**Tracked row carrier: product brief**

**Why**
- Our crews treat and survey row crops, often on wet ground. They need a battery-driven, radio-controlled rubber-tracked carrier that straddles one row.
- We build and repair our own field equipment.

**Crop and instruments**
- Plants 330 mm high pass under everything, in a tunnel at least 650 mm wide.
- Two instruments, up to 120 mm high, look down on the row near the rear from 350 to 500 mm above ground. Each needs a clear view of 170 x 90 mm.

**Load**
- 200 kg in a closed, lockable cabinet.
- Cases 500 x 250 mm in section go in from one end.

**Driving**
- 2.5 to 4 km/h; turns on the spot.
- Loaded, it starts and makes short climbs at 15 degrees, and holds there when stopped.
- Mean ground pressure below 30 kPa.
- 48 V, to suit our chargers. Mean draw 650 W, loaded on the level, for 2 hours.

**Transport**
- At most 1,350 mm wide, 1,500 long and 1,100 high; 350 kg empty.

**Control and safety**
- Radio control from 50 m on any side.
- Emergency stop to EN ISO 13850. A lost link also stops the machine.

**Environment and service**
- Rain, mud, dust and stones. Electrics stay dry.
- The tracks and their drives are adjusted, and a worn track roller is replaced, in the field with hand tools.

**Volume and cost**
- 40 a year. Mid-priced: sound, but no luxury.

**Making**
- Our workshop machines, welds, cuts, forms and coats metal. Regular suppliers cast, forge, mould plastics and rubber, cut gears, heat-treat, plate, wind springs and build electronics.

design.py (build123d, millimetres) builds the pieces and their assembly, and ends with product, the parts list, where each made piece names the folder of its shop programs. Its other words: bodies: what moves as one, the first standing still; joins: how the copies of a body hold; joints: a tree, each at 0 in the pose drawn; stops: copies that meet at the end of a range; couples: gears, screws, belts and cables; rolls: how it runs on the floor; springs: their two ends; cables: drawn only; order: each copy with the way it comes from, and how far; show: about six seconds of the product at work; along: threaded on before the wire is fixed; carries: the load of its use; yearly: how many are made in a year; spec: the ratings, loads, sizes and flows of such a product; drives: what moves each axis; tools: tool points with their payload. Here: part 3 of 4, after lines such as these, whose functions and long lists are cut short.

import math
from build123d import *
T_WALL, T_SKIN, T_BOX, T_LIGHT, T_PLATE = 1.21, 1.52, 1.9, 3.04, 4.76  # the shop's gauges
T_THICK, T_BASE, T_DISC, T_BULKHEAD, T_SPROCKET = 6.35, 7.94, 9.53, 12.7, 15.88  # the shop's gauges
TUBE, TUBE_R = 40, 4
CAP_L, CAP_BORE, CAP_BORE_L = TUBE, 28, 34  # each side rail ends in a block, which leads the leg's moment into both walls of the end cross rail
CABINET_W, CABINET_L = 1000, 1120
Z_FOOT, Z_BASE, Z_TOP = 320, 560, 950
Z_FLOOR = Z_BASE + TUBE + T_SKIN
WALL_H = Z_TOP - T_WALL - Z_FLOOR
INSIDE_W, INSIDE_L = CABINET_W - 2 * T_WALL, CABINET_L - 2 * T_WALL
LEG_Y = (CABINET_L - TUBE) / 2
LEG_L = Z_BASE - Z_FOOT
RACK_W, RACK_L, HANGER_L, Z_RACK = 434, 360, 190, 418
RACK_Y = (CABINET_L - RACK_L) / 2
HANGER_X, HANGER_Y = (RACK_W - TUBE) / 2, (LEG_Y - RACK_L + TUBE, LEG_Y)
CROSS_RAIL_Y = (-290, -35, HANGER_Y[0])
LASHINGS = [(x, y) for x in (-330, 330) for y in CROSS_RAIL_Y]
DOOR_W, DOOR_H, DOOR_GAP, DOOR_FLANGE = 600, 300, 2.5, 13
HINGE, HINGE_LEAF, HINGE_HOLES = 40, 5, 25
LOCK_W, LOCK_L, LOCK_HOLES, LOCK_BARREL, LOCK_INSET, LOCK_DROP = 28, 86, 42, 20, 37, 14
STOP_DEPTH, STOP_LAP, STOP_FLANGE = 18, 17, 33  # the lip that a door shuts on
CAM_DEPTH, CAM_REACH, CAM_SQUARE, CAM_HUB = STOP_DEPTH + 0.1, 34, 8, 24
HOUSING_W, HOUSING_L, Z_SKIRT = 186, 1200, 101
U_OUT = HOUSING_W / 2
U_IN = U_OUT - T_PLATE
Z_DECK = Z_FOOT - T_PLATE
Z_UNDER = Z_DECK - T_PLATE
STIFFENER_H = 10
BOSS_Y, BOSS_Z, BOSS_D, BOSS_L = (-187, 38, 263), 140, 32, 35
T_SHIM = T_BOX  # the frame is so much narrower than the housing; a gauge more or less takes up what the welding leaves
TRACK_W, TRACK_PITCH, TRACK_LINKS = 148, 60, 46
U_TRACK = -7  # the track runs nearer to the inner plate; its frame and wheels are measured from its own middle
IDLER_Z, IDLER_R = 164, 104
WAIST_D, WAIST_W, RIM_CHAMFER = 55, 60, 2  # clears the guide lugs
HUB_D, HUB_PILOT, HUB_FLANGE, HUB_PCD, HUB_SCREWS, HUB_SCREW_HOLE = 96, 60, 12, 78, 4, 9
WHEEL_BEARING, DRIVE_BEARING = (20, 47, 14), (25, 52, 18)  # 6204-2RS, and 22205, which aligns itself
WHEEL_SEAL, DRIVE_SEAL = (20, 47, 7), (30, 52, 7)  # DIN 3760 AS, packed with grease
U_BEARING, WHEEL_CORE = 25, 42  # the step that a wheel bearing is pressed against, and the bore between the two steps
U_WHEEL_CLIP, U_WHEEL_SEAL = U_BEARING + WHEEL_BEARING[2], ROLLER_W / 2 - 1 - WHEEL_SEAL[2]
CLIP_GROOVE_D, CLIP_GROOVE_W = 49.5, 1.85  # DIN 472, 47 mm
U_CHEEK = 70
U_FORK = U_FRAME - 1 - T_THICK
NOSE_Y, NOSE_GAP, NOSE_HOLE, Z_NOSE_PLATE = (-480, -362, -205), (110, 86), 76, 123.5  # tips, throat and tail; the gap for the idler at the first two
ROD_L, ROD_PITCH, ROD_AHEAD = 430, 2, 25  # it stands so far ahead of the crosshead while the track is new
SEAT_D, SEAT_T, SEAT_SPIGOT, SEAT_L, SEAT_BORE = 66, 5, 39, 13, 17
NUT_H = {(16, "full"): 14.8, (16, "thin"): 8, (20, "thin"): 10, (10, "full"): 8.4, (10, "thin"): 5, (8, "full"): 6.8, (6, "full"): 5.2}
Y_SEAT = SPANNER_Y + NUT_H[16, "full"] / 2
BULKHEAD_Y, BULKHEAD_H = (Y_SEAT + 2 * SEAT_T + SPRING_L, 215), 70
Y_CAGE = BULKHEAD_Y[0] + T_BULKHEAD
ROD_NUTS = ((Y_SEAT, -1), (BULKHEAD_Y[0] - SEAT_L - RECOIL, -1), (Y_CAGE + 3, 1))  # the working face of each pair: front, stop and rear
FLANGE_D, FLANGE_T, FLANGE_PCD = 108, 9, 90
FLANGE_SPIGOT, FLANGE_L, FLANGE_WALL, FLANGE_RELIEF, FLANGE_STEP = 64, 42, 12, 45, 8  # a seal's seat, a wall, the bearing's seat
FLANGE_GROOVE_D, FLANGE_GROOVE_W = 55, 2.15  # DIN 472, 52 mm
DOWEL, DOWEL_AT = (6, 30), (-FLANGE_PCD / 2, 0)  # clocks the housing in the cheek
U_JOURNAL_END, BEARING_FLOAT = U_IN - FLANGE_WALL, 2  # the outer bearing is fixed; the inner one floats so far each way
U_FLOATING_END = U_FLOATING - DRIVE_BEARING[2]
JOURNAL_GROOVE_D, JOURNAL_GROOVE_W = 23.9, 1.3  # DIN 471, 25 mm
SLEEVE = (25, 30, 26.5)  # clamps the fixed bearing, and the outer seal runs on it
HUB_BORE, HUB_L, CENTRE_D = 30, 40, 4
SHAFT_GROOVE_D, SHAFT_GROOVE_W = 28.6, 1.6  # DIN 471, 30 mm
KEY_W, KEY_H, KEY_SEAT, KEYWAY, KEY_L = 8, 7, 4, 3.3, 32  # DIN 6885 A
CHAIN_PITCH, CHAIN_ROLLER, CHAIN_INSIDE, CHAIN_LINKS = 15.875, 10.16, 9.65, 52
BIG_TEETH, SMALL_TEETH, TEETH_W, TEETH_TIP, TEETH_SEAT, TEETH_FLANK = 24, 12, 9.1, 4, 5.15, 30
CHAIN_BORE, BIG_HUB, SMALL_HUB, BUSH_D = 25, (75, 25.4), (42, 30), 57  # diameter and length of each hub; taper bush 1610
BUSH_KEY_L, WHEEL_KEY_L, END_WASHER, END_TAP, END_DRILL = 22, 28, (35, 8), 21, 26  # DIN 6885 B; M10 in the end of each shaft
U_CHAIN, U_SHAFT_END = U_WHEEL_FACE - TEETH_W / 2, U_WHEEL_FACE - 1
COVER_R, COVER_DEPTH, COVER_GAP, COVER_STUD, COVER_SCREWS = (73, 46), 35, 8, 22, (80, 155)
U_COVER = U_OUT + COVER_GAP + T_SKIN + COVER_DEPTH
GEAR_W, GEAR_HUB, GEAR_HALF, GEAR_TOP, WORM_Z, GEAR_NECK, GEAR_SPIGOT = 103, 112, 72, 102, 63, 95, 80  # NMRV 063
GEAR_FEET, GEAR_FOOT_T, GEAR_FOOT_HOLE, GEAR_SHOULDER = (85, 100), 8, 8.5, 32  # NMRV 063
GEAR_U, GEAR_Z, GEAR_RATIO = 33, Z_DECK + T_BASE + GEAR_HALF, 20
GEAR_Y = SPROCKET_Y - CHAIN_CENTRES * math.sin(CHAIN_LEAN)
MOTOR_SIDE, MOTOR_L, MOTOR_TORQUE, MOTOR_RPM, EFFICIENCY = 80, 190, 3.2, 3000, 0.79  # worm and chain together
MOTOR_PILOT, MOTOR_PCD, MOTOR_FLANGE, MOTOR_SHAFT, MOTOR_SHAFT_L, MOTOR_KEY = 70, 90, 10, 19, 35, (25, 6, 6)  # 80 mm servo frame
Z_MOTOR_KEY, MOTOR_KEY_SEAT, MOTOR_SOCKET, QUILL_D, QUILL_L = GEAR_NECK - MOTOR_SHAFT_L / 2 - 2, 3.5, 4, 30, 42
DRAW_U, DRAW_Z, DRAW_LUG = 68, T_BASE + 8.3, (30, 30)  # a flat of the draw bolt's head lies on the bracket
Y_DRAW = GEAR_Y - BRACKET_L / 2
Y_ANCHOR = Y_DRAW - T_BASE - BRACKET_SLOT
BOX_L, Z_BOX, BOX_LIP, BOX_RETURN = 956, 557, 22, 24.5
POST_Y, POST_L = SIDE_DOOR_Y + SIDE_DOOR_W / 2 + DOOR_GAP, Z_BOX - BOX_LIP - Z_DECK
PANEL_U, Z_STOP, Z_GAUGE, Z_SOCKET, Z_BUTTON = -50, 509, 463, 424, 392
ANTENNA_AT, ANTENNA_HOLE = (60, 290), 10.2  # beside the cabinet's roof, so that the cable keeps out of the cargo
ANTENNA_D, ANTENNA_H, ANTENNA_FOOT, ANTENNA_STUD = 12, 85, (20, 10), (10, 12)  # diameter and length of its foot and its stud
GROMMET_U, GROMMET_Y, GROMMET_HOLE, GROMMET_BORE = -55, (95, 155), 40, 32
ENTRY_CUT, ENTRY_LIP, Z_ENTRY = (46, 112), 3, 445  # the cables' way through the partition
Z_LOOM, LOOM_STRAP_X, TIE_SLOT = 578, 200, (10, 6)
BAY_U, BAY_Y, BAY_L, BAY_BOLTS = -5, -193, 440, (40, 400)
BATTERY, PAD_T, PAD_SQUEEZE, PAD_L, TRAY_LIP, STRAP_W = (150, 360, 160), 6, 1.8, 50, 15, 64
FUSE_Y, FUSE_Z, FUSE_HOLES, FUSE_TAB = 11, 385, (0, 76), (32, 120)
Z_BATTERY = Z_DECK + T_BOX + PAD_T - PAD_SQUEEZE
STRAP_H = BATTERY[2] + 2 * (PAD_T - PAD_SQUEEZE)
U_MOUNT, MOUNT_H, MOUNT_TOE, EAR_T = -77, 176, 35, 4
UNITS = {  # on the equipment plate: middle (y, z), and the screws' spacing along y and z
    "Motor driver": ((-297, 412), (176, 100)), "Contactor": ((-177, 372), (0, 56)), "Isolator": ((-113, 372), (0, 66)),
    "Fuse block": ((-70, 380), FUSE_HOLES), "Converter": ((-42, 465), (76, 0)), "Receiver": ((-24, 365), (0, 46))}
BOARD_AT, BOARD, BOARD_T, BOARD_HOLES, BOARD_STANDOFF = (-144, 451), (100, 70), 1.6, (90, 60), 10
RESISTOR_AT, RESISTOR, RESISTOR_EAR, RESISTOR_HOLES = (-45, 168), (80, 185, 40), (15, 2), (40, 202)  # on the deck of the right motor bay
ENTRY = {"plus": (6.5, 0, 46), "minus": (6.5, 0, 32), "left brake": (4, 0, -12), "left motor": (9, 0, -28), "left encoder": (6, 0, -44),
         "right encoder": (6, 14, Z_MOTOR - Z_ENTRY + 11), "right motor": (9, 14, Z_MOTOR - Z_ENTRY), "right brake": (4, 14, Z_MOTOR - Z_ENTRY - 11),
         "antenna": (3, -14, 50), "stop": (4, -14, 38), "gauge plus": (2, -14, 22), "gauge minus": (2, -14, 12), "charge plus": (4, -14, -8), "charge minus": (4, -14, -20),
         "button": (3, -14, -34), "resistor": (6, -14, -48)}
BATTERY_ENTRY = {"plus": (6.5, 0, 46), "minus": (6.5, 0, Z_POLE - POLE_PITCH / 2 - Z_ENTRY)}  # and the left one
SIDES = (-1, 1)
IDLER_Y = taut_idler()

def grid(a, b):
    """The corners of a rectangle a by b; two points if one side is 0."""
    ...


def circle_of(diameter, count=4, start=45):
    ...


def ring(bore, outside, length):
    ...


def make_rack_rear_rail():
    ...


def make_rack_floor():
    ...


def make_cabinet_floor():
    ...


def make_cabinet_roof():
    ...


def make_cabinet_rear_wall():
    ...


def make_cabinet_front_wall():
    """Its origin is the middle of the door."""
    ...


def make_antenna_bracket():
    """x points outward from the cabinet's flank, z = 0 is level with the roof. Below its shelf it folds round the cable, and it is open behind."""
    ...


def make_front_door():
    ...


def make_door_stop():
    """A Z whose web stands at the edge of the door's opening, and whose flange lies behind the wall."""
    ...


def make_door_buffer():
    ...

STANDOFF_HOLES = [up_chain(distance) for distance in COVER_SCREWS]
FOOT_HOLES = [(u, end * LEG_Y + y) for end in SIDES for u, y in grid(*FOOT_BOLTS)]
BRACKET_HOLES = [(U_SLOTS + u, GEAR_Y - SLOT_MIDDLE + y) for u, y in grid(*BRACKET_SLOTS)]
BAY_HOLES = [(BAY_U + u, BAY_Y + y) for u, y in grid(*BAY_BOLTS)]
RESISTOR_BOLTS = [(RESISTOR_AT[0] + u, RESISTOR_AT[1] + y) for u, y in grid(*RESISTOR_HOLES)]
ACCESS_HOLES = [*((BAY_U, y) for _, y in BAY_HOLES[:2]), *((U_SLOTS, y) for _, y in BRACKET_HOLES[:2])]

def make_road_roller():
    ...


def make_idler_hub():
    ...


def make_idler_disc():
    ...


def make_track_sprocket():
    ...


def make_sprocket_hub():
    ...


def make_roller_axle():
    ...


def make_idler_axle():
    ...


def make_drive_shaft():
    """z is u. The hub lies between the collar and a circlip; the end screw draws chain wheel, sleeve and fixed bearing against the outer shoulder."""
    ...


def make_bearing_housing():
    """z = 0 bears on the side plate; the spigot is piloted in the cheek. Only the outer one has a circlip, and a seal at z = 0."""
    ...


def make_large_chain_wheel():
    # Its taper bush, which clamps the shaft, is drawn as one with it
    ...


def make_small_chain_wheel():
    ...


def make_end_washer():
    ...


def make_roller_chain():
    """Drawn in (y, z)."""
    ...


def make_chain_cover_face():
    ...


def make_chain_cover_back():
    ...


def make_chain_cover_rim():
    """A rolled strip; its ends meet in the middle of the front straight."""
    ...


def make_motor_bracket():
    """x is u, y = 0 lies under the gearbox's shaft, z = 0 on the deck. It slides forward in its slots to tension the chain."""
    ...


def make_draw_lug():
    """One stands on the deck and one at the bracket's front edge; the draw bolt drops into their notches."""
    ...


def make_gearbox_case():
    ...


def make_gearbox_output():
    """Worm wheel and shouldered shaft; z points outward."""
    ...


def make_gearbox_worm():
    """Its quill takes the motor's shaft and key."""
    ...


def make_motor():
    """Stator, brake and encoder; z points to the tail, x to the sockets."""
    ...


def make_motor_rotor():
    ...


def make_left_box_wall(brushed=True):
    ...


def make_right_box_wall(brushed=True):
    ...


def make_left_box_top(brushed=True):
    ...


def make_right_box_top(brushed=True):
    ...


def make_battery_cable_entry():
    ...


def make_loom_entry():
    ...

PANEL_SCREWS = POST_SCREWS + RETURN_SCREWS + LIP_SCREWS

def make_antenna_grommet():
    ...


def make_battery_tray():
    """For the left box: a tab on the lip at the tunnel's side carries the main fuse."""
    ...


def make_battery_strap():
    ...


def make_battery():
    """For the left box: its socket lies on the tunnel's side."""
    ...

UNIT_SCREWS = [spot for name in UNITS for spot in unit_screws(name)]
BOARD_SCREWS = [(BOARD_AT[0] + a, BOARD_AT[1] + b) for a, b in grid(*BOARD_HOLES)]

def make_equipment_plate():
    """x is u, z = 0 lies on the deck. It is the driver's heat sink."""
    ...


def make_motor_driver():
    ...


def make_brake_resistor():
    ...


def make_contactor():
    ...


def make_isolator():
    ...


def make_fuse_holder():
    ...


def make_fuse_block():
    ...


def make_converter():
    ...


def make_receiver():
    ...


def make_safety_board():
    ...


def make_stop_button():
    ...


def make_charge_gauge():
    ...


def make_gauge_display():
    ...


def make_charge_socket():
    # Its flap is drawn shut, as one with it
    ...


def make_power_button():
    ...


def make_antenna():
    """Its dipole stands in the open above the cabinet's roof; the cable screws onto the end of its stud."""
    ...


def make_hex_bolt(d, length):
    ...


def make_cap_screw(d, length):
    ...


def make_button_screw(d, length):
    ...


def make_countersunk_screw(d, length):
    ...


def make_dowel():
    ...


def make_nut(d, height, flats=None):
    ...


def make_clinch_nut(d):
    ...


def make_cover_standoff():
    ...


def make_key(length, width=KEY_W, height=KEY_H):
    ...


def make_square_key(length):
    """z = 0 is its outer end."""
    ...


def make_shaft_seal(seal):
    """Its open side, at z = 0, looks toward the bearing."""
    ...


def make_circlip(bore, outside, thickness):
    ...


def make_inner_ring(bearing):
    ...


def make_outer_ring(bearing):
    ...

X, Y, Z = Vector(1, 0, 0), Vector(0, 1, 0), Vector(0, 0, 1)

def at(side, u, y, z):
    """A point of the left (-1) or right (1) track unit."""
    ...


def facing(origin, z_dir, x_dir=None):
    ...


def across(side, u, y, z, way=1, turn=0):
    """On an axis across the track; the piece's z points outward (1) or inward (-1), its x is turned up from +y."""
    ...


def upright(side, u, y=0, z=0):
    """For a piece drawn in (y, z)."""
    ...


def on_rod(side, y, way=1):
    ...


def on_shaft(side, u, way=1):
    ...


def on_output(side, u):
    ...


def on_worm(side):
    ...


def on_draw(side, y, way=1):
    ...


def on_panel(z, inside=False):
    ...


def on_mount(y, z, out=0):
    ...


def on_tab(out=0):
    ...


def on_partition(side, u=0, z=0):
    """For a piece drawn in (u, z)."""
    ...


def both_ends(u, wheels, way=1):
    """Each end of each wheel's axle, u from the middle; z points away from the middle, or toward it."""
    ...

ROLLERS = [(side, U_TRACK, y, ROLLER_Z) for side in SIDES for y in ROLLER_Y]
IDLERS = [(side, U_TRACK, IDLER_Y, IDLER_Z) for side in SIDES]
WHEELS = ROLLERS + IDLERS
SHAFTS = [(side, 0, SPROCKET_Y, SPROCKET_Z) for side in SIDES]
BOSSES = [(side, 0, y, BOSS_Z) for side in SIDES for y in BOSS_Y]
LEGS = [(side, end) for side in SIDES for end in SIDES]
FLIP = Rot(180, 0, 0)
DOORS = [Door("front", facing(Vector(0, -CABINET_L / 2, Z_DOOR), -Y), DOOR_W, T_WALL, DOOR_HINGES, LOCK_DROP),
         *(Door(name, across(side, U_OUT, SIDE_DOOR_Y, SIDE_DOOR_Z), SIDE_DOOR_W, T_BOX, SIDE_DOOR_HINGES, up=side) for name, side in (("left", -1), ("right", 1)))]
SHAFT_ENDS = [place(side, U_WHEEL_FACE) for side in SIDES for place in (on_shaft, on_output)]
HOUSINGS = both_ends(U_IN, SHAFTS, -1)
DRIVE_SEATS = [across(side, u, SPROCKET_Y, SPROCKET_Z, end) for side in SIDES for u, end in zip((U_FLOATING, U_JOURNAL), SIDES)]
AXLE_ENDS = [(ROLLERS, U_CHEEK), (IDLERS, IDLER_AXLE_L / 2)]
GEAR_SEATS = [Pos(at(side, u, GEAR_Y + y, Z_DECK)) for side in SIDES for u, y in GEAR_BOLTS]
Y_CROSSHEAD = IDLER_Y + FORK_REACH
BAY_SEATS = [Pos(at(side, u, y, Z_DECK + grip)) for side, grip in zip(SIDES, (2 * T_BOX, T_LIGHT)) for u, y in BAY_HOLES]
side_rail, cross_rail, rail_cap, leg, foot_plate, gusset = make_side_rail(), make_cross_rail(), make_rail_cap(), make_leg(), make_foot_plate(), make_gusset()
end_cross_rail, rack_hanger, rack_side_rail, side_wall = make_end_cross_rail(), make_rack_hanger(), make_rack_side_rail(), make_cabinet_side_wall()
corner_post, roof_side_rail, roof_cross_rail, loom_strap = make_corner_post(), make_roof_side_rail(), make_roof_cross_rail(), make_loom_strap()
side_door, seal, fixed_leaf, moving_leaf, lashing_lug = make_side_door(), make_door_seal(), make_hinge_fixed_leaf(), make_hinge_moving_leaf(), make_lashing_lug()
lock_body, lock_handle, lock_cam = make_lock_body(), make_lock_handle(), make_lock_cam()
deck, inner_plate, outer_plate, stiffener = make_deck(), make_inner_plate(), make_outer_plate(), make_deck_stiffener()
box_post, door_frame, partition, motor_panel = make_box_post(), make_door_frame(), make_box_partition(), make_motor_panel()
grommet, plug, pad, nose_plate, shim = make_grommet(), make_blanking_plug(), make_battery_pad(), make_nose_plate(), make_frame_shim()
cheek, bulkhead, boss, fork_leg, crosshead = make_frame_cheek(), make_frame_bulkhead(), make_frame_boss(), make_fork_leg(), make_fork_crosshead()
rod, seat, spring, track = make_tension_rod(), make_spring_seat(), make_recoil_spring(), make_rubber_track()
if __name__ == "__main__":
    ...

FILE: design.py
    roller, roller_axle, idler_hub, idler_disc, idler_axle = make_road_roller(), make_roller_axle(), make_idler_hub(), make_idler_disc(), make_idler_axle()
    sprocket, sprocket_hub, shaft, housing, dowel, sleeve = make_track_sprocket(), make_sprocket_hub(), make_drive_shaft(), make_bearing_housing(), make_dowel(), ring(*SLEEVE)
    large_wheel, small_wheel, end_washer, chain = make_large_chain_wheel(), make_small_chain_wheel(), make_end_washer(), make_roller_chain()
    cover_back, cover_face, cover_rim = make_chain_cover_back(), make_chain_cover_face(), make_chain_cover_rim()
    cover_spacer, standoff, bracket, draw_lug = ring(8.4, 16, COVER_GAP), make_cover_standoff(), make_motor_bracket(), make_draw_lug()
    case, output, worm, motor, rotor = make_gearbox_case(), make_gearbox_output(), make_gearbox_worm(), make_motor(), make_motor_rotor()
    wheel_inner, wheel_outer, drive_inner, drive_outer = (make(b) for b in (WHEEL_BEARING, DRIVE_BEARING) for make in (make_inner_ring, make_outer_ring))
    wheel_seal, drive_seal = make_shaft_seal(WHEEL_SEAL), make_shaft_seal(DRIVE_SEAL)
    wheel_clip, shaft_clip = make_circlip(41.5, CLIP_GROOVE_D, 1.75), make_circlip(SHAFT_GROOVE_D, 38, 1.5)
    housing_clip, journal_clip = make_circlip(46, FLANGE_GROOVE_D, 2), make_circlip(JOURNAL_GROOVE_D, 30, 1.2)
    key, motor_key, bush_key, wheel_key = make_key(KEY_L), make_key(*MOTOR_KEY), make_square_key(BUSH_KEY_L), make_square_key(WHEEL_KEY_L)
    m16x35, m10x60, m10x25, m10x20, m8x20, m8x16, m6x16 = (make_hex_bolt(*size) for size in ((16, 35), (10, 60), (10, 25), (10, 20), (8, 20), (8, 16), (6, 16)))
    m8x25, idler_screw, m5x20, m5x8, m4x10, m3x6 = (make_cap_screw(*size) for size in ((8, 25), (8, 20), (5, 20), (5, 8), (4, 10), (3, 6)))
    hinge_screw, foot_screw, end_screw = make_countersunk_screw(5, 10), make_countersunk_screw(8, 30), make_countersunk_screw(10, 25)
    cam_screw, cover_screw = make_button_screw(5, 8), make_button_screw(8, 12)
    washer16, washer10, washer8, washer6 = ring(17, 30, 3), ring(10.5, 20, 2), ring(8.4, 16, 1.6), ring(6.4, 12, 1.6)
    heavy_washer10, large_washer8, washer5, spacer3 = ring(10.5, 28, 4), ring(8.4, 24, 2), ring(5.3, 15, 1.2), ring(3, 4.2, BOARD_STANDOFF)
    weld_nut10, weld_nut8, weld_nut6, clinch5, clinch4 = make_nut(10, 8, 17), make_nut(8, 6.5, 14), make_nut(6, 5, 11), make_clinch_nut(5), make_clinch_nut(4)
    nut16, thin16, thin20, nut10, thin10, nut8, nut6 = (make_nut(d, height) for (d, _), height in NUT_H.items())

    assembly = Compound(children=[
        *[facing(Vector(s * (CABINET_W - TUBE) / 2, 0, Z_BASE + TUBE / 2), -Y) * side_rail for s in SIDES],  # Side rail
        *[facing(Vector(0, y, Z_BASE + TUBE / 2), X) * cross_rail for y in CROSS_RAIL_Y],  # Cross rail
        *[facing(Vector(0, e * LEG_Y, Z_BASE + TUBE / 2), X) * end_cross_rail for e in SIDES],  # End cross rail
        *[facing(Vector(s * (CABINET_W - TUBE) / 2, e * (CABINET_L - CAP_L) / 2, Z_BASE + TUBE / 2), -Y * e) * rail_cap for s, e in LEGS],  # Rail cap
        *[Pos(at(s, 0, e * LEG_Y, Z_FOOT + LEG_L / 2)) * leg for s, e in LEGS],  # Leg
        *[Pos(at(s, 0, e * LEG_Y, Z_DECK)) * foot_plate for s, e in LEGS],  # Foot plate
        *[facing(at(s, 0, e * LEG_Y, Z_FOOT) + way * TUBE / 2, way.cross(Z), way) * gusset for s, e in LEGS for way in (-X, X, Y * e)],  # Gusset
        *[Pos(s * HANGER_X, y, Z_BASE - HANGER_L / 2) * rack_hanger for s in SIDES for y in HANGER_Y],  # Rack hanger
        *[facing(Vector(s * HANGER_X, RACK_Y, Z_RACK - TUBE / 2), -Y) * rack_side_rail for s in SIDES],  # Rack side rail
        facing(Vector(0, LEG_Y, Z_RACK - TUBE / 2), X) * make_rack_rear_rail(),  # Rack rear rail-1
        Pos(0, RACK_Y, Z_RACK) * make_rack_floor(),  # Rack floor-1
        Pos(0, 0, Z_FLOOR - T_SKIN) * make_cabinet_floor(),  # Cabinet floor-1
        *[facing(Vector(x, y, Z_BASE + TUBE), -Y) * lashing_lug for x, y in LASHINGS],  # Lashing lug
        Pos(0, 0, Z_TOP - T_WALL) * make_cabinet_roof(),  # Cabinet roof-1
        *[facing(Vector(s * INSIDE_W / 2, 0, Z_FLOOR + WALL_H / 2), X * s, Y * s) * side_wall for s in SIDES],  # Cabinet side wall
        facing(Vector(0, INSIDE_L / 2, Z_FLOOR + WALL_H / 2), Y, -X) * make_cabinet_rear_wall(),  # Cabinet rear wall-1
        DOORS[0].place * make_cabinet_front_wall(),  # Cabinet front wall-1
        *[facing(Vector(s * INSIDE_W / 2, e * INSIDE_L / 2, Z_FLOOR + WALL_H / 2), Z, -X * s if s == e else -Y * e) * corner_post for s, e in LEGS],  # Corner post
        *[facing(Vector(s * INSIDE_W / 2, 0, Z_TOP - T_WALL), -Y * s, -X * s) * roof_side_rail for s in SIDES],  # Roof side rail
        *[facing(Vector(0, y, Z_TOP - T_WALL), X * e, -Y * e) * roof_cross_rail for y, e in ((-INSIDE_L / 2, -1), (0, 1), (INSIDE_L / 2, 1))],  # Roof cross rail
        *[facing(Vector(s * LOOM_STRAP_X, sum(GROMMET_Y) / 2, Z_BASE + TUBE), Z, Y) * loom_strap for s in SIDES],  # Loom strap
        DOORS[0].jamb * make_door_stop(),  # Door stop-1
        Pos(CABINET_W / 2, ANTENNA_AT[1], Z_TOP) * make_antenna_bracket(),  # Antenna bracket-1

        DOORS[0].place * make_front_door(),  # Front door-1
        *[door.place * side_door for door in DOORS[1:]],  # Side door
        DOORS[0].buffer * make_door_buffer(),  # Door buffer-1
        *[door.place * Pos(0, 0, -T_SKIN) * seal for door in DOORS[1:]],  # Door seal
        *[place * fixed_leaf for door in DOORS for place in door.leaves],  # Hinge fixed leaf
        *[place * moving_leaf for door in DOORS for place in door.leaves],  # Hinge moving leaf
        *[place * Pos(0, 0, HINGE_LEAF) * hinge_screw for door in DOORS for place in door.screws],  # Hinge screw
        *[place * clinch5 for door in DOORS for place in door.nuts],  # Hinge nut
        *[door.lock * lock_body for door in DOORS],  # Lock body
        *[door.lock * lock_handle for door in DOORS],  # Lock handle
        *[door.lock * Pos(0, 0, -T_SKIN) * FLIP * thin20 for door in DOORS],  # Lock nut
        *[door.spindle * Pos(0, 0, -CAM_DEPTH) * lock_cam for door in DOORS],  # Lock cam
        *[door.spindle * Pos(0, 0, -CAM_DEPTH - T_LIGHT) * FLIP * washer5 for door in DOORS],  # Cam washer
        *[door.spindle * Pos(0, 0, -CAM_DEPTH - T_LIGHT - 1.2) * FLIP * cam_screw for door in DOORS],  # Cam screw

        *[facing(at(s, 0, 0, Z_DECK - T_PLATE / 2), Z * s, X * s) * deck for s in SIDES],  # Deck
        *[upright(s, T_PLATE / 2 - U_OUT) * inner_plate for s in SIDES],  # Inner plate
        *[upright(s, U_OUT - T_PLATE / 2) * outer_plate for s in SIDES],  # Outer plate
        *[facing(at(s, 0, e * HOUSING_L / 2, Z_UNDER - STIFFENER_H / 2), -Y * e) * stiffener for s, e in LEGS],  # Deck stiffener
        *[facing(at(s, u, y, Z_UNDER), -Z) * weld_nut10 for s in SIDES for u, y in FOOT_HOLES],  # Foot weld nut
        *[facing(at(s, u, y, Z_UNDER), -Z) * weld_nut10 for s in SIDES for u, y in BRACKET_HOLES],  # Bracket weld nut
        *[facing(at(s, u, y, Z_UNDER), -Z) * weld_nut6 for s in SIDES for u, y in BAY_HOLES],  # Bay weld nut
        *[across(s, U_IN, y, z, -1) * weld_nut8 for s in SIDES for y, z in STANDOFF_HOLES],  # Cover weld nut
        *[Pos(at(s, u, y, Z_FOOT)) * washer10 for s in SIDES for u, y in FOOT_HOLES],  # Foot washer
        *[Pos(at(s, u, y, Z_FOOT + 2)) * m10x20 for s in SIDES for u, y in FOOT_HOLES],  # Foot bolt
        Pos(at(-1, 0, 0, 0)) * make_left_box_wall(),  # Left box wall-1
        Pos(at(1, 0, 0, 0)) * make_right_box_wall(),  # Right box wall-1
        Pos(at(-1, 0, 0, 0)) * make_left_box_top(),  # Left box top-1
        Pos(at(1, 0, 0, 0)) * make_right_box_top(),  # Right box top-1
        *[across(s, U_OUT, POST_Y, Z_DECK + POST_L / 2) * box_post for s in SIDES],  # Box post
        *[upright(s, U_OUT - STOP_DEPTH + T_BOX / 2) * door_frame for s in SIDES],  # Door frame
        *[on_partition(s) * partition for s in SIDES],  # Box partition
        on_partition(-1, GROMMET_U, Z_ENTRY) * make_battery_cable_entry(),  # Battery cable entry-1
        on_partition(1, GROMMET_U, Z_ENTRY) * make_loom_entry(),  # Loom entry-1
        *[upright(s, U_OUT + T_SKIN / 2) * motor_panel for s in SIDES],  # Motor panel
        *[across(s, U_OUT - T_BOX, y, z, -1) * clinch5 for s in SIDES for y, z in PANEL_SCREWS],  # Panel nut
        *[across(s, U_OUT + T_SKIN, y, z) * m5x8 for s in SIDES for y, z in PANEL_SCREWS],  # Panel screw
        *[Pos(at(s, GROMMET_U, y, Z_BOX)) * grommet for s in SIDES for y in GROMMET_Y],  # Grommet
        *[Pos(at(s, u, y, Z_BOX)) * plug for s in SIDES for u, y in ACCESS_HOLES],  # Blanking plug
        Pos(at(1, *ANTENNA_AT, Z_BOX)) * make_antenna_grommet(),  # Antenna grommet-1

        *[upright(s, U_TRACK + e * (U_CHEEK - T_PLATE / 2)) * cheek for s, e in LEGS],  # Frame cheek
        *[on_rod(s, y) * bulkhead for s in SIDES for y in BULKHEAD_Y],  # Frame bulkhead
        *[Pos(at(s, U_TRACK, 0, Z_NOSE_PLATE)) * nose_plate for s in SIDES],  # Nose plate
        *[across(s, u, y, z, end) * boss for s, _, y, z in BOSSES for u, end in zip((T_SHIM + BOSS_L - U_IN, U_IN - BOSS_L), SIDES)],  # Frame boss
        *[upright(s, T_SHIM / 2 - U_IN, y, z) * shim for s, _, y, z in BOSSES],  # Frame shim
        *[place * washer16 for place in both_ends(U_OUT, BOSSES)],  # Frame washer
        *[place * m16x35 for place in both_ends(U_OUT + 3, BOSSES)],  # Frame bolt
        *[upright(s, U_TRACK + e * (U_FORK + T_THICK / 2), IDLER_Y, IDLER_Z) * fork_leg for s, e in LEGS],  # Fork leg
        *[on_rod(s, Y_CROSSHEAD) * crosshead for s in SIDES],  # Fork crosshead
        *[on_rod(s, Y_CROSSHEAD - ROD_AHEAD, -1) * rod for s in SIDES],  # Tension rod
        *[on_rod(s, y, way) * nut16 for s in SIDES for y, way in ROD_NUTS],  # Tension nut
        *[on_rod(s, y + way * NUT_H[16, "full"], way) * thin16 for s in SIDES for y, way in ROD_NUTS],  # Tension lock nut
        *[on_rod(s, Y_CAGE) * washer16 for s in SIDES],  # Cage washer
        *[on_rod(s, y, way) * seat for s in SIDES for y, way in ((Y_SEAT, 1), (BULKHEAD_Y[0], -1))],  # Spring seat
        *[on_rod(s, Y_SEAT + SEAT_T) * spring for s in SIDES],  # Recoil spring

        *[across(*wheel) * roller for wheel in ROLLERS],  # Road roller
        *[across(*wheel, turn=90) * roller_axle for wheel in ROLLERS],  # Roller axle
        *[across(*wheel) * idler_hub for wheel in IDLERS],  # Idler hub
        *[place * idler_disc for place in both_ends(WAIST_W / 2, IDLERS)],  # Idler disc
        *[place * Pos(x, y) * idler_screw for place in both_ends(WAIST_W / 2 + T_DISC, IDLERS) for x, y in circle_of(HUB_PCD)],  # Idler screw
        *[across(*wheel) * idler_axle for wheel in IDLERS],  # Idler axle
        *[place * wheel_clip for place in both_ends(U_WHEEL_CLIP, WHEELS)],  # Wheel circlip
        *[place * wheel_seal for place in both_ends(U_WHEEL_SEAL, WHEELS)],  # Wheel seal
        *[place * wheel_inner for place in both_ends(U_BEARING, WHEELS)],  # Wheel bearing inner ring
        *[place * wheel_outer for place in both_ends(U_BEARING, WHEELS)],  # Wheel bearing outer ring
        *[place * large_washer8 for wheels, u in AXLE_ENDS for place in both_ends(u, wheels)],  # Axle washer
        *[place * m8x20 for wheels, u in AXLE_ENDS for place in both_ends(u + 2, wheels)],  # Axle bolt

        *[on_shaft(s, 0) * shaft for s in SIDES],  # Drive shaft
        *[on_shaft(s, U_TRACK) * sprocket_hub for s in SIDES],  # Sprocket hub
        *[on_shaft(s, U_TRACK) * sprocket for s in SIDES],  # Track sprocket
        *[on_shaft(s, U_TRACK - T_SPROCKET / 2, -1) * Pos(x, y) * m8x25 for s in SIDES for x, y in circle_of(HUB_PCD)],  # Sprocket screw
        *[on_shaft(s, U_TRACK) * Pos(HUB_BORE / 2 - KEY_SEAT, 0) * key for s in SIDES],  # Hub key
        *[on_shaft(s, U_TRACK - HUB_L / 2, -1) * shaft_clip for s in SIDES],  # Shaft circlip
        *[on_shaft(s, U_FLOATING_END, -1) * journal_clip for s in SIDES],  # Journal circlip
        *[on_shaft(s, U_JOURNAL_END) * sleeve for s in SIDES],  # Shaft sleeve
        *[place * drive_inner for place in DRIVE_SEATS],  # Drive bearing inner ring
        *[place * drive_outer for place in DRIVE_SEATS],  # Drive bearing outer ring
        *[place * housing for place in HOUSINGS],  # Bearing housing
        *[place * Pos(*DOWEL_AT, 0.5) * dowel for place in HOUSINGS],  # Housing dowel
        *[place * Pos(0, 0, FLANGE_WALL + DRIVE_BEARING[2]) * housing_clip for place in HOUSINGS[1::2]],  # Housing circlip
        *[place * Pos(0, 0, FLANGE_L - 1 - DRIVE_SEAL[2]) * drive_seal for place in HOUSINGS],  # Shaft seal
        *[place * Pos(0, 0, FLANGE_STEP) * FLIP * drive_seal for place in HOUSINGS[1::2]],  # Sleeve seal
        *[place * Pos(x, y) * washer8 for place in both_ends(U_OUT, SHAFTS) for x, y in circle_of(FLANGE_PCD)],  # Housing washer
        *[place * Pos(x, y) * m8x16 for place in both_ends(U_OUT + 1.6, SHAFTS) for x, y in circle_of(FLANGE_PCD)],  # Housing bolt
        *[upright(s, U_TRACK) * track for s in SIDES],  # Rubber track

        *[facing(at(s, 0, GEAR_Y, Z_DECK), Z, X * s) * bracket for s in SIDES],  # Motor bracket
        *[Pos(at(s, u, y, Z_DECK + T_BASE)) * heavy_washer10 for s in SIDES for u, y in BRACKET_HOLES],  # Bracket washer
        *[Pos(at(s, u, y, Z_DECK + T_BASE + 4)) * m10x25 for s in SIDES for u, y in BRACKET_HOLES],  # Bracket bolt
        *[facing(at(s, DRAW_U, y, Z_DECK), -Y) * draw_lug for s in SIDES for y in (Y_ANCHOR, Y_DRAW)],  # Draw lug
        *[on_draw(s, Y_DRAW) * m10x60 for s in SIDES],  # Draw bolt
        *[on_draw(s, Y_ANCHOR - T_BASE, -1) * washer10 for s in SIDES],  # Draw washer
        *[on_draw(s, Y_ANCHOR - T_BASE - 2, -1) * nut10 for s in SIDES],  # Draw nut
        *[on_draw(s, Y_ANCHOR - T_BASE - 2 - NUT_H[10, "full"], -1) * thin10 for s in SIDES],  # Draw lock nut
        *[Pos(at(s, GEAR_U, GEAR_Y, GEAR_Z)) * case for s in SIDES],  # Gearbox case
        *[on_output(s, GEAR_U) * output for s in SIDES],  # Gearbox output
        *[on_worm(s) * worm for s in SIDES],  # Gearbox worm
        *[on_worm(s) * motor for s in SIDES],  # Motor
        *[on_worm(s) * rotor for s in SIDES],  # Motor rotor
        *[on_worm(s) * Pos(MOTOR_SHAFT / 2 - MOTOR_KEY_SEAT, 0, Z_MOTOR_KEY) * motor_key for s in SIDES],  # Motor key
        *[on_worm(s) * Pos(x, y, GEAR_NECK + MOTOR_FLANGE) * m5x20 for s in SIDES for x, y in circle_of(MOTOR_PCD)],  # Motor screw
        *[place * FLIP * foot_screw for place in GEAR_SEATS],  # Gearbox bolt
        *[place * Pos(0, 0, T_BASE + GEAR_FOOT_T) * washer8 for place in GEAR_SEATS],  # Gearbox washer
        *[place * Pos(0, 0, T_BASE + GEAR_FOOT_T + 1.6) * nut8 for place in GEAR_SEATS],  # Gearbox nut

        *[place * large_wheel for place in SHAFT_ENDS[::2]],  # Large chain wheel
        *[place * small_wheel for place in SHAFT_ENDS[1::2]],  # Small chain wheel
        *[on_shaft(s, U_SHAFT_END) * Pos(CHAIN_BORE / 2 - KEY_SEAT, 0) * bush_key for s in SIDES],  # Bush key
        *[on_output(s, U_SHAFT_END) * Pos(CHAIN_BORE / 2 - KEY_SEAT, 0) * wheel_key for s in SIDES],  # Chain wheel key
        *[place * end_washer for place in SHAFT_ENDS],  # End washer
        *[place * Pos(0, 0, END_WASHER[1]) * end_screw for place in SHAFT_ENDS],  # End screw
        *[upright(s, U_CHAIN) * chain for s in SIDES],  # Roller chain
        *[across(s, U_OUT, y, z) * cover_spacer for s in SIDES for y, z in STANDOFF_HOLES],  # Cover spacer
        *[upright(s, U_COVER - COVER_DEPTH - T_SKIN / 2) * cover_back for s in SIDES],  # Chain cover back
        *[across(s, U_COVER - COVER_DEPTH, y, z) * standoff for s in SIDES for y, z in STANDOFF_HOLES],  # Cover standoff
        *[upright(s, U_COVER + T_SKIN / 2) * cover_face for s in SIDES],  # Chain cover face
        *[upright(s, U_COVER - COVER_DEPTH / 2) * cover_rim for s in SIDES],  # Chain cover rim
        *[across(s, U_COVER + T_SKIN, y, z) * cover_screw for s in SIDES for y, z in STANDOFF_HOLES],  # Cover screw

        Pos(at(-1, BAY_U, BAY_Y, Z_DECK)) * make_battery_tray(),  # Battery tray-1
        *[Pos(at(-1, BAY_U, BAY_Y + y, Z_DECK + T_BOX + z)) * pad for z in (0, STRAP_H - PAD_T) for _, y in grid(0, BATTERY[1] - PAD_L - 10)],  # Battery pad
        Pos(at(-1, BAY_U, BAY_Y, Z_BATTERY)) * make_battery(),  # Battery-1
        Pos(at(-1, BAY_U, BAY_Y, Z_DECK + T_BOX)) * make_battery_strap(),  # Battery strap-1
        on_tab() * make_fuse_holder(),  # Fuse holder-1
        *[on_tab(-T_BOX) * Pos(x, y) * FLIP * clinch4 for x, y in grid(*FUSE_HOLES)],  # Fuse nut
        *[on_tab(EAR_T) * Pos(x, y) * m4x10 for x, y in grid(*FUSE_HOLES)],  # Fuse screw
        Pos(at(1, 0, BAY_Y, Z_DECK)) * make_equipment_plate(),  # Equipment plate-1
        *[place * washer6 for place in BAY_SEATS],  # Bay washer
        *[place * Pos(0, 0, 1.6) * m6x16 for place in BAY_SEATS],  # Bay bolt
        on_mount(*UNITS["Motor driver"][0]) * make_motor_driver(),  # Motor driver-1
        Pos(at(1, *RESISTOR_AT, Z_DECK)) * make_brake_resistor(),  # Brake resistor-1
        *[facing(at(1, u, y, Z_UNDER), -Z) * m6x16 for u, y in RESISTOR_BOLTS],  # Resistor bolt
        *[Pos(at(1, u, y, Z_DECK + RESISTOR_EAR[1])) * nut6 for u, y in RESISTOR_BOLTS],  # Resistor nut
        on_mount(*UNITS["Contactor"][0]) * make_contactor(),  # Contactor-1
        on_mount(*UNITS["Isolator"][0]) * make_isolator(),  # Isolator-1
        on_mount(*UNITS["Fuse block"][0]) * make_fuse_block(),  # Fuse block-1
        on_mount(*UNITS["Converter"][0]) * make_converter(),  # Converter-1
        on_mount(*UNITS["Receiver"][0]) * make_receiver(),  # Receiver-1
        *[on_mount(y, z, -T_LIGHT) * FLIP * clinch4 for y, z in UNIT_SCREWS],  # Unit nut
        *[on_mount(y, z, EAR_T) * m4x10 for y, z in UNIT_SCREWS],  # Unit screw
        *[on_mount(y, z, -T_LIGHT) * spacer3 for y, z in BOARD_SCREWS],  # Board standoff
        on_mount(*BOARD_AT, BOARD_STANDOFF - T_LIGHT) * make_safety_board(),  # Safety board-1
        *[on_mount(y, z, BOARD_STANDOFF - T_LIGHT + BOARD_T) * m3x6 for y, z in BOARD_SCREWS],  # Board screw
        on_panel(Z_STOP) * make_stop_button(),  # Emergency stop button-1
        on_panel(Z_STOP, True) * make_nut(22, 6, 27),  # Stop button nut-1
        on_panel(Z_GAUGE) * make_charge_gauge(),  # Charge gauge-1
        on_panel(Z_GAUGE) * Pos(0, 2, 1) * make_gauge_display(),  # Gauge display-1
        on_panel(Z_SOCKET) * make_charge_socket(),  # Charge socket-1
        on_panel(Z_BUTTON) * make_power_button(),  # Power button-1
        *[on_panel(z, True) * thin16 for z in (Z_SOCKET, Z_BUTTON)],  # Panel device nut
        Pos(at(1, *ANTENNA_AT, Z_TOP)) * make_antenna(),  # Antenna-1
        facing(at(1, *ANTENNA_AT, Z_TOP - T_SKIN), -Z) * thin10,  # Antenna nut-1
    ])

# ================================================================ product
YELLOW, BLACK, ZINC = "#d4b220 paint", "black paint", "zinc steel"
S235, S355, DC01 = "mild steel S235", "structural steel S355", "steel DC01"
MOTOR = "brushless servo motor 48 V 1000 W 3000 rpm, 80 mm frame, IP65, with encoder and a 4 N m spring brake for 24 V"
GEARBOX = f"worm gearbox NMRV 063, {GEAR_RATIO}:1, with output shaft"
# From rest the worm passes only about 0.58, which leaves 148 N m to start with. The gearbox, listed for about 100 N m, carries 52 rated and 104 at peak.
SPROCKET_TORQUE = round(MOTOR_TORQUE * GEAR_RATIO * BIG_TEETH / SMALL_TEETH * EFFICIENCY)
SPROCKET_SPEED = MOTOR_RPM * 6 / GEAR_RATIO * SMALL_TEETH / BIG_TEETH


def made(material, finish, *names):
    return {name: {"folder": name.lower().replace(" ", "_"), "material": material, "finish": finish} for name in names}


def bought(what, material, finish, grams=None, **more):
    return {"bought": what, "material": material, "finish": finish, **({"grams": grams} if grams else {}), **more}


def thread(male, d, pitch, start, end):
    start, end = (p if isinstance(p, tuple) else (0, 0, p) for p in (start, end))
    return {"male": male, "d": d, "pitch": pitch, "from": start, "to": end}


def of(name, owner=0, each=1):
    """The copies of a piece that belong to one owner (a side, wheel, leg or door) who has so many of them."""
    return [f"{name}-{owner * each + k + 1}" for k in range(each)]


def one(name, index=0):
    return of(name, index)[0]


pieces = {
    **made(S355, YELLOW, "Side rail", "Cross rail", "End cross rail", "Leg"),
    **made(S235, YELLOW, "Rail cap", "Foot plate", "Gusset", "Rack hanger", "Rack side rail", "Rack rear rail", "Rack floor",
           "Corner post", "Roof side rail", "Roof cross rail", "Lashing lug"),
    **made(DC01, YELLOW, "Cabinet floor", "Cabinet roof", "Cabinet side wall", "Cabinet rear wall", "Cabinet front wall", "Loom strap", "Door stop", "Front door",
           "Antenna bracket"),
    **made(S235, BLACK, "Deck", "Inner plate", "Outer plate", "Deck stiffener", "Frame cheek", "Frame bulkhead", "Nose plate", "Frame boss", "Idler disc", "Draw lug"),
    **made(S355, BLACK, "Motor bracket"),
    **made(S355, ZINC, "Lock cam"),
    **made(DC01, BLACK, "Left box wall", "Right box wall", "Left box top", "Right box top", "Box post", "Motor panel", "Side door", "Chain cover face", "Chain cover rim",
           "Chain cover back", "Battery tray", "Battery strap", "Door frame", "Box partition"),
    **made(S235, ZINC, "Fork leg", "Fork crosshead", "Spring seat"),
    **made(DC01, ZINC, "Frame shim"),
    **made("steel C45", BLACK, "Road roller", "Idler hub", "Sprocket hub", "Bearing housing"),
    **made("steel C45", "blackened steel", "Roller axle", "Idler axle"),
    **made("alloy steel 42CrMo4", ZINC, "Drive shaft"),
    **made("wear steel 450 HB", BLACK, "Track sprocket"),
    **made("spring steel", BLACK, "Recoil spring"),
    **made("aluminium 5052-H32", "aluminium", "Equipment plate"),
    **made("foam", "black rubber", "Door buffer", "Battery pad"),
    **made("FR4", "green plastic", "Safety board"),
    # The track is drawn as solid rubber, without the cords and the cores that the sprocket bears on
    "Rubber track": bought(f"rubber track {TRACK_W} x {TRACK_PITCH} x {TRACK_LINKS}, steel cords and forged cores", "rubber NR", "black rubber", 12500),
    "Roller chain": bought(f"roller chain ISO 606 10B-1, 15.875 mm pitch, {CHAIN_LINKS} links", "steel", "blackened steel", 780),
    "Large chain wheel": bought(f"sprocket ISO 606 10B-1, {BIG_TEETH} hardened teeth, with taper bush 1610 for {CHAIN_BORE} mm", "steel C45", "blackened steel"),
    "Small chain wheel": bought(f"sprocket ISO 606 10B-1, {SMALL_TEETH} hardened teeth, bore {CHAIN_BORE} H7 with keyway", "steel C45", "blackened steel"),
    "End washer": bought("shaft end washer 35 x 8, countersunk for M10", "steel", "blackened steel"),
    "Gearbox case": bought(GEARBOX, "aluminium", "dark green paint", 4100, threads=[
        thread(False, 5, 0.8, (x, -GEAR_NECK, WORM_Z + z), (x, MOTOR_FLANGE - GEAR_NECK, WORM_Z + z)) for x, z in circle_of(MOTOR_PCD)]),
    "Gearbox output": bought(GEARBOX, "steel", "steel", 2300, threads=[thread(False, 10, 1.5, U_SHAFT_END - GEAR_U, U_SHAFT_END - GEAR_U - END_TAP)]),
    "Gearbox worm": bought(GEARBOX, "steel", "steel", 400),
    "Motor": bought(MOTOR, "aluminium", BLACK, 2900),
    "Motor rotor": bought(MOTOR, "steel", "steel", 1100),
    "Motor key": bought("DIN 6885 A parallel key 6 x 6 x 25", "steel C45", "steel"),
    **{f"Wheel bearing {part} ring": {"bought": "BEARING 6204"} for part in ("inner", "outer")},
    **{f"Drive bearing {part} ring": bought("spherical roller bearing 22205, 25 x 52 x 18", "bearing steel 100Cr6", "steel") for part in ("inner", "outer")},
    "Wheel seal": bought("DIN 3760 AS radial shaft seal 20 x 47 x 7, with dust lip", "rubber NBR", "black rubber"),
    **{name: bought("DIN 3760 AS radial shaft seal 30 x 52 x 7, with dust lip", "rubber NBR", "black rubber") for name in ("Shaft seal", "Sleeve seal")},
    "Shaft sleeve": bought("hardened and ground inner ring IR 25 x 30 x 26.5", "bearing steel 100Cr6", "steel"),
    **{name: bought(size, "spring steel", "blackened steel", flexible=True) for name, size in {
        "Wheel circlip": "DIN 472 circlip 47 x 1.75", "Housing circlip": "DIN 472 circlip 52 x 2", "Shaft circlip": "DIN 471 circlip 30 x 1.5", "Journal circlip": "DIN 471 circlip 25 x 1.2"}.items()},
    "Housing dowel": {"bought": "ISO2338 6x30"},
    "Hub key": bought(f"DIN 6885 A parallel key 8 x 7 x {KEY_L}", "steel C45", "steel"),
    **{name: bought(f"DIN 6885 B parallel key 8 x 7 x {length}", "steel C45", "steel") for name, length in (("Bush key", BUSH_KEY_L), ("Chain wheel key", WHEEL_KEY_L))},
    **{f"Hinge {leaf} leaf": bought("cabinet hinge 40 x 40, die-cast zinc, steel pin", "zinc", BLACK, 30) for leaf in ("fixed", "moving")},
    "Lock body": bought("keyed flush cabinet lock 28 x 86, quarter turn", "zinc", "chrome", 110, threads=[thread(True, LOCK_BARREL, 1.5, 0, 0.2 - CAM_DEPTH)]),
    "Lock handle": bought("keyed flush cabinet lock 28 x 86, quarter turn", "zinc", "chrome", 40, threads=[thread(False, 5, 0.8, 0.2 - CAM_DEPTH - T_LIGHT, 11 - CAM_DEPTH - T_LIGHT)]),
    "Grommet": bought("open grommet 32 mm for a 40 mm hole", "rubber EPDM", "black rubber"),
    "Blanking plug": bought("closed grommet for a 60 mm hole", "rubber EPDM", "black rubber"),
    "Antenna grommet": bought("cable grommet 3 mm for a 10 mm hole", "rubber EPDM", "black rubber"),
    **{name: bought(f"split snap-in cable entry IP65 for a 46 x 112 cut-out, with inserts for {len(holes)} cables", "rubber EPDM", "dark grey rubber")
       for name, holes in (("Battery cable entry", BATTERY_ENTRY), ("Loom entry", ENTRY))},
    "Door seal": bought("self-adhesive hollow seal of EPDM sponge 12 x 20, 0.08 N/mm, joined to a ring", "foam", "black rubber", 90),
    "Cover standoff": bought(f"hexagon standoff M8 x {COVER_DEPTH}, male and female, with thread lock", "steel", ZINC, threads=[
        thread(True, 8, 1.25, 0, -COVER_STUD), thread(False, 8, 1.25, COVER_DEPTH, COVER_DEPTH - 14)]),
    "Cover spacer": bought("spacer sleeve 8.4 x 16 x 8", "steel", BLACK),
    **{name: bought("DIN 929 weld nut M10", S235, BLACK, threads=[thread(False, 10, 1.5, 0, 8)]) for name in ("Foot weld nut", "Bracket weld nut")},
    "Cover weld nut": bought("DIN 929 weld nut M8", S235, BLACK, threads=[thread(False, 8, 1.25, 0, 6.5)]),
    "Bay weld nut": bought("DIN 929 weld nut M6", S235, BLACK, threads=[thread(False, 6, 1, 0, 5)]),
    "Axle washer": bought("ISO 7093 large washer M8", "steel", ZINC),
    "Bracket washer": bought("DIN 6340 heavy washer M10", "steel", "blackened steel"),
    "Cam washer": bought("ISO 7093 large washer M5", "steel", ZINC),
    "Foot washer": {"bought": "ISO7089 M10", "finish": BLACK},
    **{name: {"bought": f"{size} with thread lock", "finish": BLACK} for name, size in {
        "Foot bolt": "ISO4017 M10x20", "Frame bolt": "ISO4017 M16x35", "Axle bolt": "ISO4017 M8x20", "Housing bolt": "ISO4017 M8x16", "Resistor bolt": "ISO4017 M6x16",
        "Bracket bolt": "ISO4017 M10x25", "Bay bolt": "ISO4017 M6x16", "Panel screw": "ISO4762 M5x8", "Cover screw": "ISO7380 M8x12"}.items()},
    **{name: {"bought": f"{size} with thread lock", "finish": ZINC} for name, size in {
        "Motor screw": "ISO4762 M5x20", "Idler screw": "ISO4762 M8x20", "Sprocket screw": "ISO4762 M8x25", "Gearbox bolt": "ISO10642 M8x30", "End screw": "ISO10642 M10x25",
        "Hinge screw": "ISO10642 M5x10", "Cam screw": "ISO7380 M5x8"}.items()},
    **{name: {"bought": size, "finish": ZINC} for name, size in {
        "Frame washer": "ISO7089 M16", "Cage washer": "ISO7089 M16", "Gearbox washer": "ISO7089 M8", "Housing washer": "ISO7089 M8", "Bay washer": "ISO7089 M6",
        "Draw bolt": "ISO4017 M10x60", "Draw washer": "ISO7089 M10", "Draw nut": "ISO4032 M10", "Draw lock nut": "ISO4035 M10", "Gearbox nut": "ISO4032 M8", "Resistor nut": "ISO4032 M6",
        "Unit screw": "ISO4762 M4x10", "Fuse screw": "ISO4762 M4x10", "Board screw": "ISO4762 M3x6", "Board standoff": f"STANDOFF M3x{BOARD_STANDOFF}", "Tension rod": f"ROD M16x{ROD_L}",
        "Tension nut": "ISO4032 M16", "Tension lock nut": "ISO4035 M16", "Lock nut": "ISO4035 M20x1.5", "Panel device nut": "ISO4035 M16x1", "Antenna nut": "ISO4035 M10x0.75",
        "Hinge nut": "CLINCH M5", "Panel nut": "CLINCH M5", "Unit nut": "CLINCH M4", "Fuse nut": "CLINCH M4"}.items()},
    "Battery": bought("sealed lithium-ion battery 48 V 40 Ah, IP67, with BMS protection, thermistor and keyed 100 A socket", "ABS", "dark blue plastic", 12000),
    "Motor driver": bought("dual-channel brushless motor driver 48 V 2 x 50 A, encoder, CAN and radio inputs, brake chopper, brake relay 24 V 2 A", "aluminium", "aluminium", 1300),
    "Brake resistor": bought("aluminium-clad braking resistor 2.7 ohm 500 W, IP65", "aluminium", "aluminium", 1000),
    "Contactor": bought("contactor 48 V 100 A, 24 V coil, with precharge resistor", "PA6-GF30 V0", "black plastic", 200),
    "Isolator": bought("battery isolator switch 48 V 100 A", "PA6-GF30 V0", "red plastic", 150),
    "Fuse holder": bought("fuse holder with 80 A 58 V fuse", "PA6-GF30 V0", "black plastic", 70),
    "Fuse block": bought("two-way blade fuse block with 58 V fuses of 15 A and 3 A", "PA6-GF30 V0", "black plastic", 50),
    "Converter": bought("DC-DC converter 48 V to 24 V 3 A, short-circuit proof, with enable input", "aluminium", "aluminium", 110),
    "Receiver": bought("radio receiver 2.4 GHz, nine channels, 5 V, with socket for an outside antenna", "ABS", "black plastic", 20),
    "Emergency stop button": bought("emergency stop button 22 mm, IP67 at front and back, with potted lead, latching mushroom head 55 mm, normally closed contact 24 V 3 A", "PA6", "red plastic", 55, threads=[thread(True, 22, 1, 0, -16)]),
    "Stop button nut": bought("panel nut M22 x 1", "PA6-GF30 V0", "black plastic", threads=[thread(False, 22, 1, 0, 6)]),
    "Charge gauge": bought("snap-in battery gauge 48 V with display, IP67 at front and back, with potted leads", "ABS", "dark grey plastic", 18),
    "Gauge display": bought("snap-in battery gauge 48 V with display, IP67 at front and back, with potted leads", "glass", "#2fe070 plastic", 2),
    "Charge socket": bought("charge socket 58 V 10 A with flap, IP67 at front and back, with potted leads", "PA6-GF30 V0", "dark grey plastic", 20, threads=[thread(True, 16, 1, 0, -20)]),
    "Power button": bought("latching push button switch 16 mm, 48 V 3 A, IP67 at front and back, with potted lead", "stainless steel 304", "stainless steel", 20, threads=[thread(True, 16, 1, 0, -26)]),
    "Antenna": bought("outside whip antenna 2.4 GHz, half-wave dipole, IP67, on a bulkhead SMA connector", "ASA", "black plastic", 25, threads=[thread(True, ANTENNA_STUD[0], 0.75, 0, -ANTENNA_STUD[1])]),
}

bodies, joints, stops, couples, springs, drives, joins = {"chassis": ["Side rail-1"]}, [], [], [], [], [], []


def join(how, first, *others):
    joins.extend([first, other, how] for other in others)


def joint(name, on, copies, point, axis, kind="hinge", **more):
    bodies[name] = copies
    joints.append({"name": name, "type": kind, "on": on, "moves": name, "at": tuple(point), "axis": tuple(axis), **more})


def put(copies, way=None, travel=None, **more):
    return {"put": [copies] if isinstance(copies, str) else copies, **({"from": tuple(way), "travel": travel} if way else {}), **more}


def along(copies, *moves, **more):
    return put(copies, path=[tuple(move) for move in moves], **more)


def aside(name, steps):
    return {"group": name, "steps": steps}


def ends(name, owner, out, travel, each=1):
    """Steps for the copies at the inner and the outer end of one axle."""
    return [put(of(name, 2 * owner + k, each), out * end, travel) for k, end in enumerate(SIDES)]


def superstructure():
    """MIG welds in one fixture, to which the feet are bolted; the skins are stitched."""
    # The beads of the welds are left undrawn
    rails, crosses, hangers, posts = of("Side rail", 0, 2), of("Cross rail", 0, len(CROSS_RAIL_Y)), of("Rack hanger", 0, 4), of("Corner post", 0, 4)
    end_rails, caps = of("End cross rail", 0, 2), of("Rail cap", 0, 4)
    steps = [put(rails[0]), put(crosses, X, 60), put(rails[1], X, 60), *(put(cap, Y * end, 20) for cap, (_, end) in zip(caps, LEGS)), put(end_rails, Z, 60)]
    for rail in rails:
        join("weld", rail, *crosses, "Cabinet floor-1")
    for k, (side, end) in enumerate(LEGS):
        leg, foot, gussets = one("Leg", k), one("Foot plate", k), of("Gusset", k, 3)
        join("weld", caps[k], rails[k // 2], leg, end_rails[k % 2])  # structural seams, through the tube's wall, ground flush
        join("weld", leg, end_rails[k % 2], foot, *gussets)
        join("weld", foot, *gussets)
        join("weld", hangers[k], end_rails[1] if end > 0 else crosses[-1], one("Rack side rail", k // 2))
        join("weld", posts[k], one("Cabinet side wall", k // 2), one("Roof side rail", k // 2), one("Roof cross rail", 2 * (k % 2)),
             "Cabinet front wall-1" if end < 0 else "Cabinet rear wall-1")
        steps += [aside(f"leg {k + 1}", [put(foot), put(leg, Z, 50), put(gussets, Z, 260)]), put(f"@leg {k + 1}", -Z, 60)]
    join("weld", "Rack rear rail-1", *hangers[1::2])
    join("weld", "Rack floor-1", "Rack rear rail-1", *of("Rack side rail", 0, 2))
    join("weld", "Cabinet floor-1", *crosses, *end_rails, *posts, *of("Loom strap", 0, 2), "Cabinet front wall-1", "Cabinet rear wall-1", *of("Cabinet side wall", 0, 2))
    for k, (_, y) in enumerate(LASHINGS):
        join("weld", one("Lashing lug", k), crosses[CROSS_RAIL_Y.index(y)])
    join("weld", "Roof cross rail-2", *of("Roof side rail", 0, 2))
    join("weld", "Cabinet roof-1", "Cabinet front wall-1", "Cabinet rear wall-1", *of("Cabinet side wall", 0, 2))
    join("weld", "Door stop-1", "Cabinet front wall-1")
    join("weld", "Cabinet side wall-2", "Antenna bracket-1")
    join("press", "Cabinet front wall-1", *of("Hinge nut", 0, 4))
    return [*steps,
            aside("rack", [put("Rack floor-1"), put(of("Rack side rail", 0, 2), -Z, 60), put("Rack rear rail-1", -Z, 60), put(hangers, -Z, 220)]), put("@rack", -Z, 260),
            put(of("Lashing lug", 0, len(LASHINGS)), Z, 20), put("Cabinet floor-1", Z, 70), put(of("Loom strap", 0, 2), -Z, 300), put(posts, Z, 50),
            put(of("Roof side rail", 0, 2), Z, 50), put(of("Roof cross rail", 0, 3), Z, 50),
            *(put(one("Cabinet side wall", k), X * side, 50) for k, side in enumerate(SIDES)), put("Cabinet rear wall-1", Y, 50),
            aside("front wall", [put("Cabinet front wall-1"), put(of("Hinge nut", 0, 4), Y, 20), put("Door stop-1", Y, 40)]), put("@front wall", -Y, 60),
            put("Cabinet roof-1", Z, 50), put("Antenna bracket-1", X, 50)]


def door_steps(k, door):
    """The door is hooked in by its cam, swung shut, and its hinges are screwed to the wall."""
    plane, name = Plane(door.place), f"{door.name} door"
    out, leaf = plane.z_dir, one("Side door", k - 1) if k else "Front door-1"
    lock, handle, cam, leaves = one("Lock body", k), one("Lock handle", k), one("Lock cam", k), of("Hinge moving leaf", k, 2)
    nuts, screws, fixed = of("Hinge nut", 2 * k + 1, 4), of("Hinge screw", 2 * k + 1, 4), of("Hinge fixed leaf", k, 2)
    seal = of("Door seal", k - 1) if k else []
    joint(name, "chassis", [leaf, lock, one("Lock nut", k), *leaves, *nuts, *screws, *seal], (door.place * Pos(door.pin, 0, HINGE_LEAF)).position, -plane.y_dir,
          range=[0, 180], after={f"{door.name} lock": 90}, holds_by="hand")
    joint(f"{door.name} lock", name, [handle, cam, one("Cam washer", k), one("Cam screw", k)], door.spindle.position, out, range=[0, 90], holds_by=[handle, lock])
    stops.append({"joint": name, "at": 180, "between": [leaves[0], fixed[0]]})
    stops.extend({"joint": f"{door.name} lock", "at": angle, "between": [handle, lock]} for angle in (0, 90))
    join("press", leaf, *nuts)
    join("glue", *([leaf, *seal] if k else ["Door buffer-1", "Door stop-1"]))
    lip = (door.jamb * Pos(-DOOR_GAP - STOP_LAP, 0, -STOP_DEPTH)).position
    return [*([] if k else [put("Door buffer-1", out, 40)]),
            aside(name, [put(leaf), put(nuts, -out, 30), *(put(c, -out, 30) for c in seal), put([lock, handle], out, 40), put(one("Lock nut", k), -out, 40),
                         *(put(one(piece, k), -out, 20) for piece in ("Lock cam", "Cam washer", "Cam screw")),
                         *(put(list(pair), out, 20) for pair in zip(fixed, leaves)), put(screws, out, 20)]),
            along(f"@{name}", plane.x_dir * -16, out * 80, turn={"at": tuple(lip), "axis": tuple(plane.y_dir), "angle": 3}),
            put(of("Hinge screw", 2 * k, 4), out, 20)]


def wheel_steps(wheel, hub, axle, out):
    """Bearings, axle, circlips and seals of one roller or idler."""
    join("snap", hub, *of("Wheel circlip", wheel, 2))
    join("press", hub, *of("Wheel bearing outer ring", wheel, 2), *of("Wheel seal", wheel, 2))
    inner, outer = (of("Wheel bearing inner ring", 2 * wheel + k) + of("Wheel bearing outer ring", 2 * wheel + k) for k in (0, 1))
    return [put(hub), put(inner, -out, 40), put(axle, out, 140), put(outer, out, 60), *ends("Wheel circlip", wheel, out, 50), *ends("Wheel seal", wheel, out, 50)]
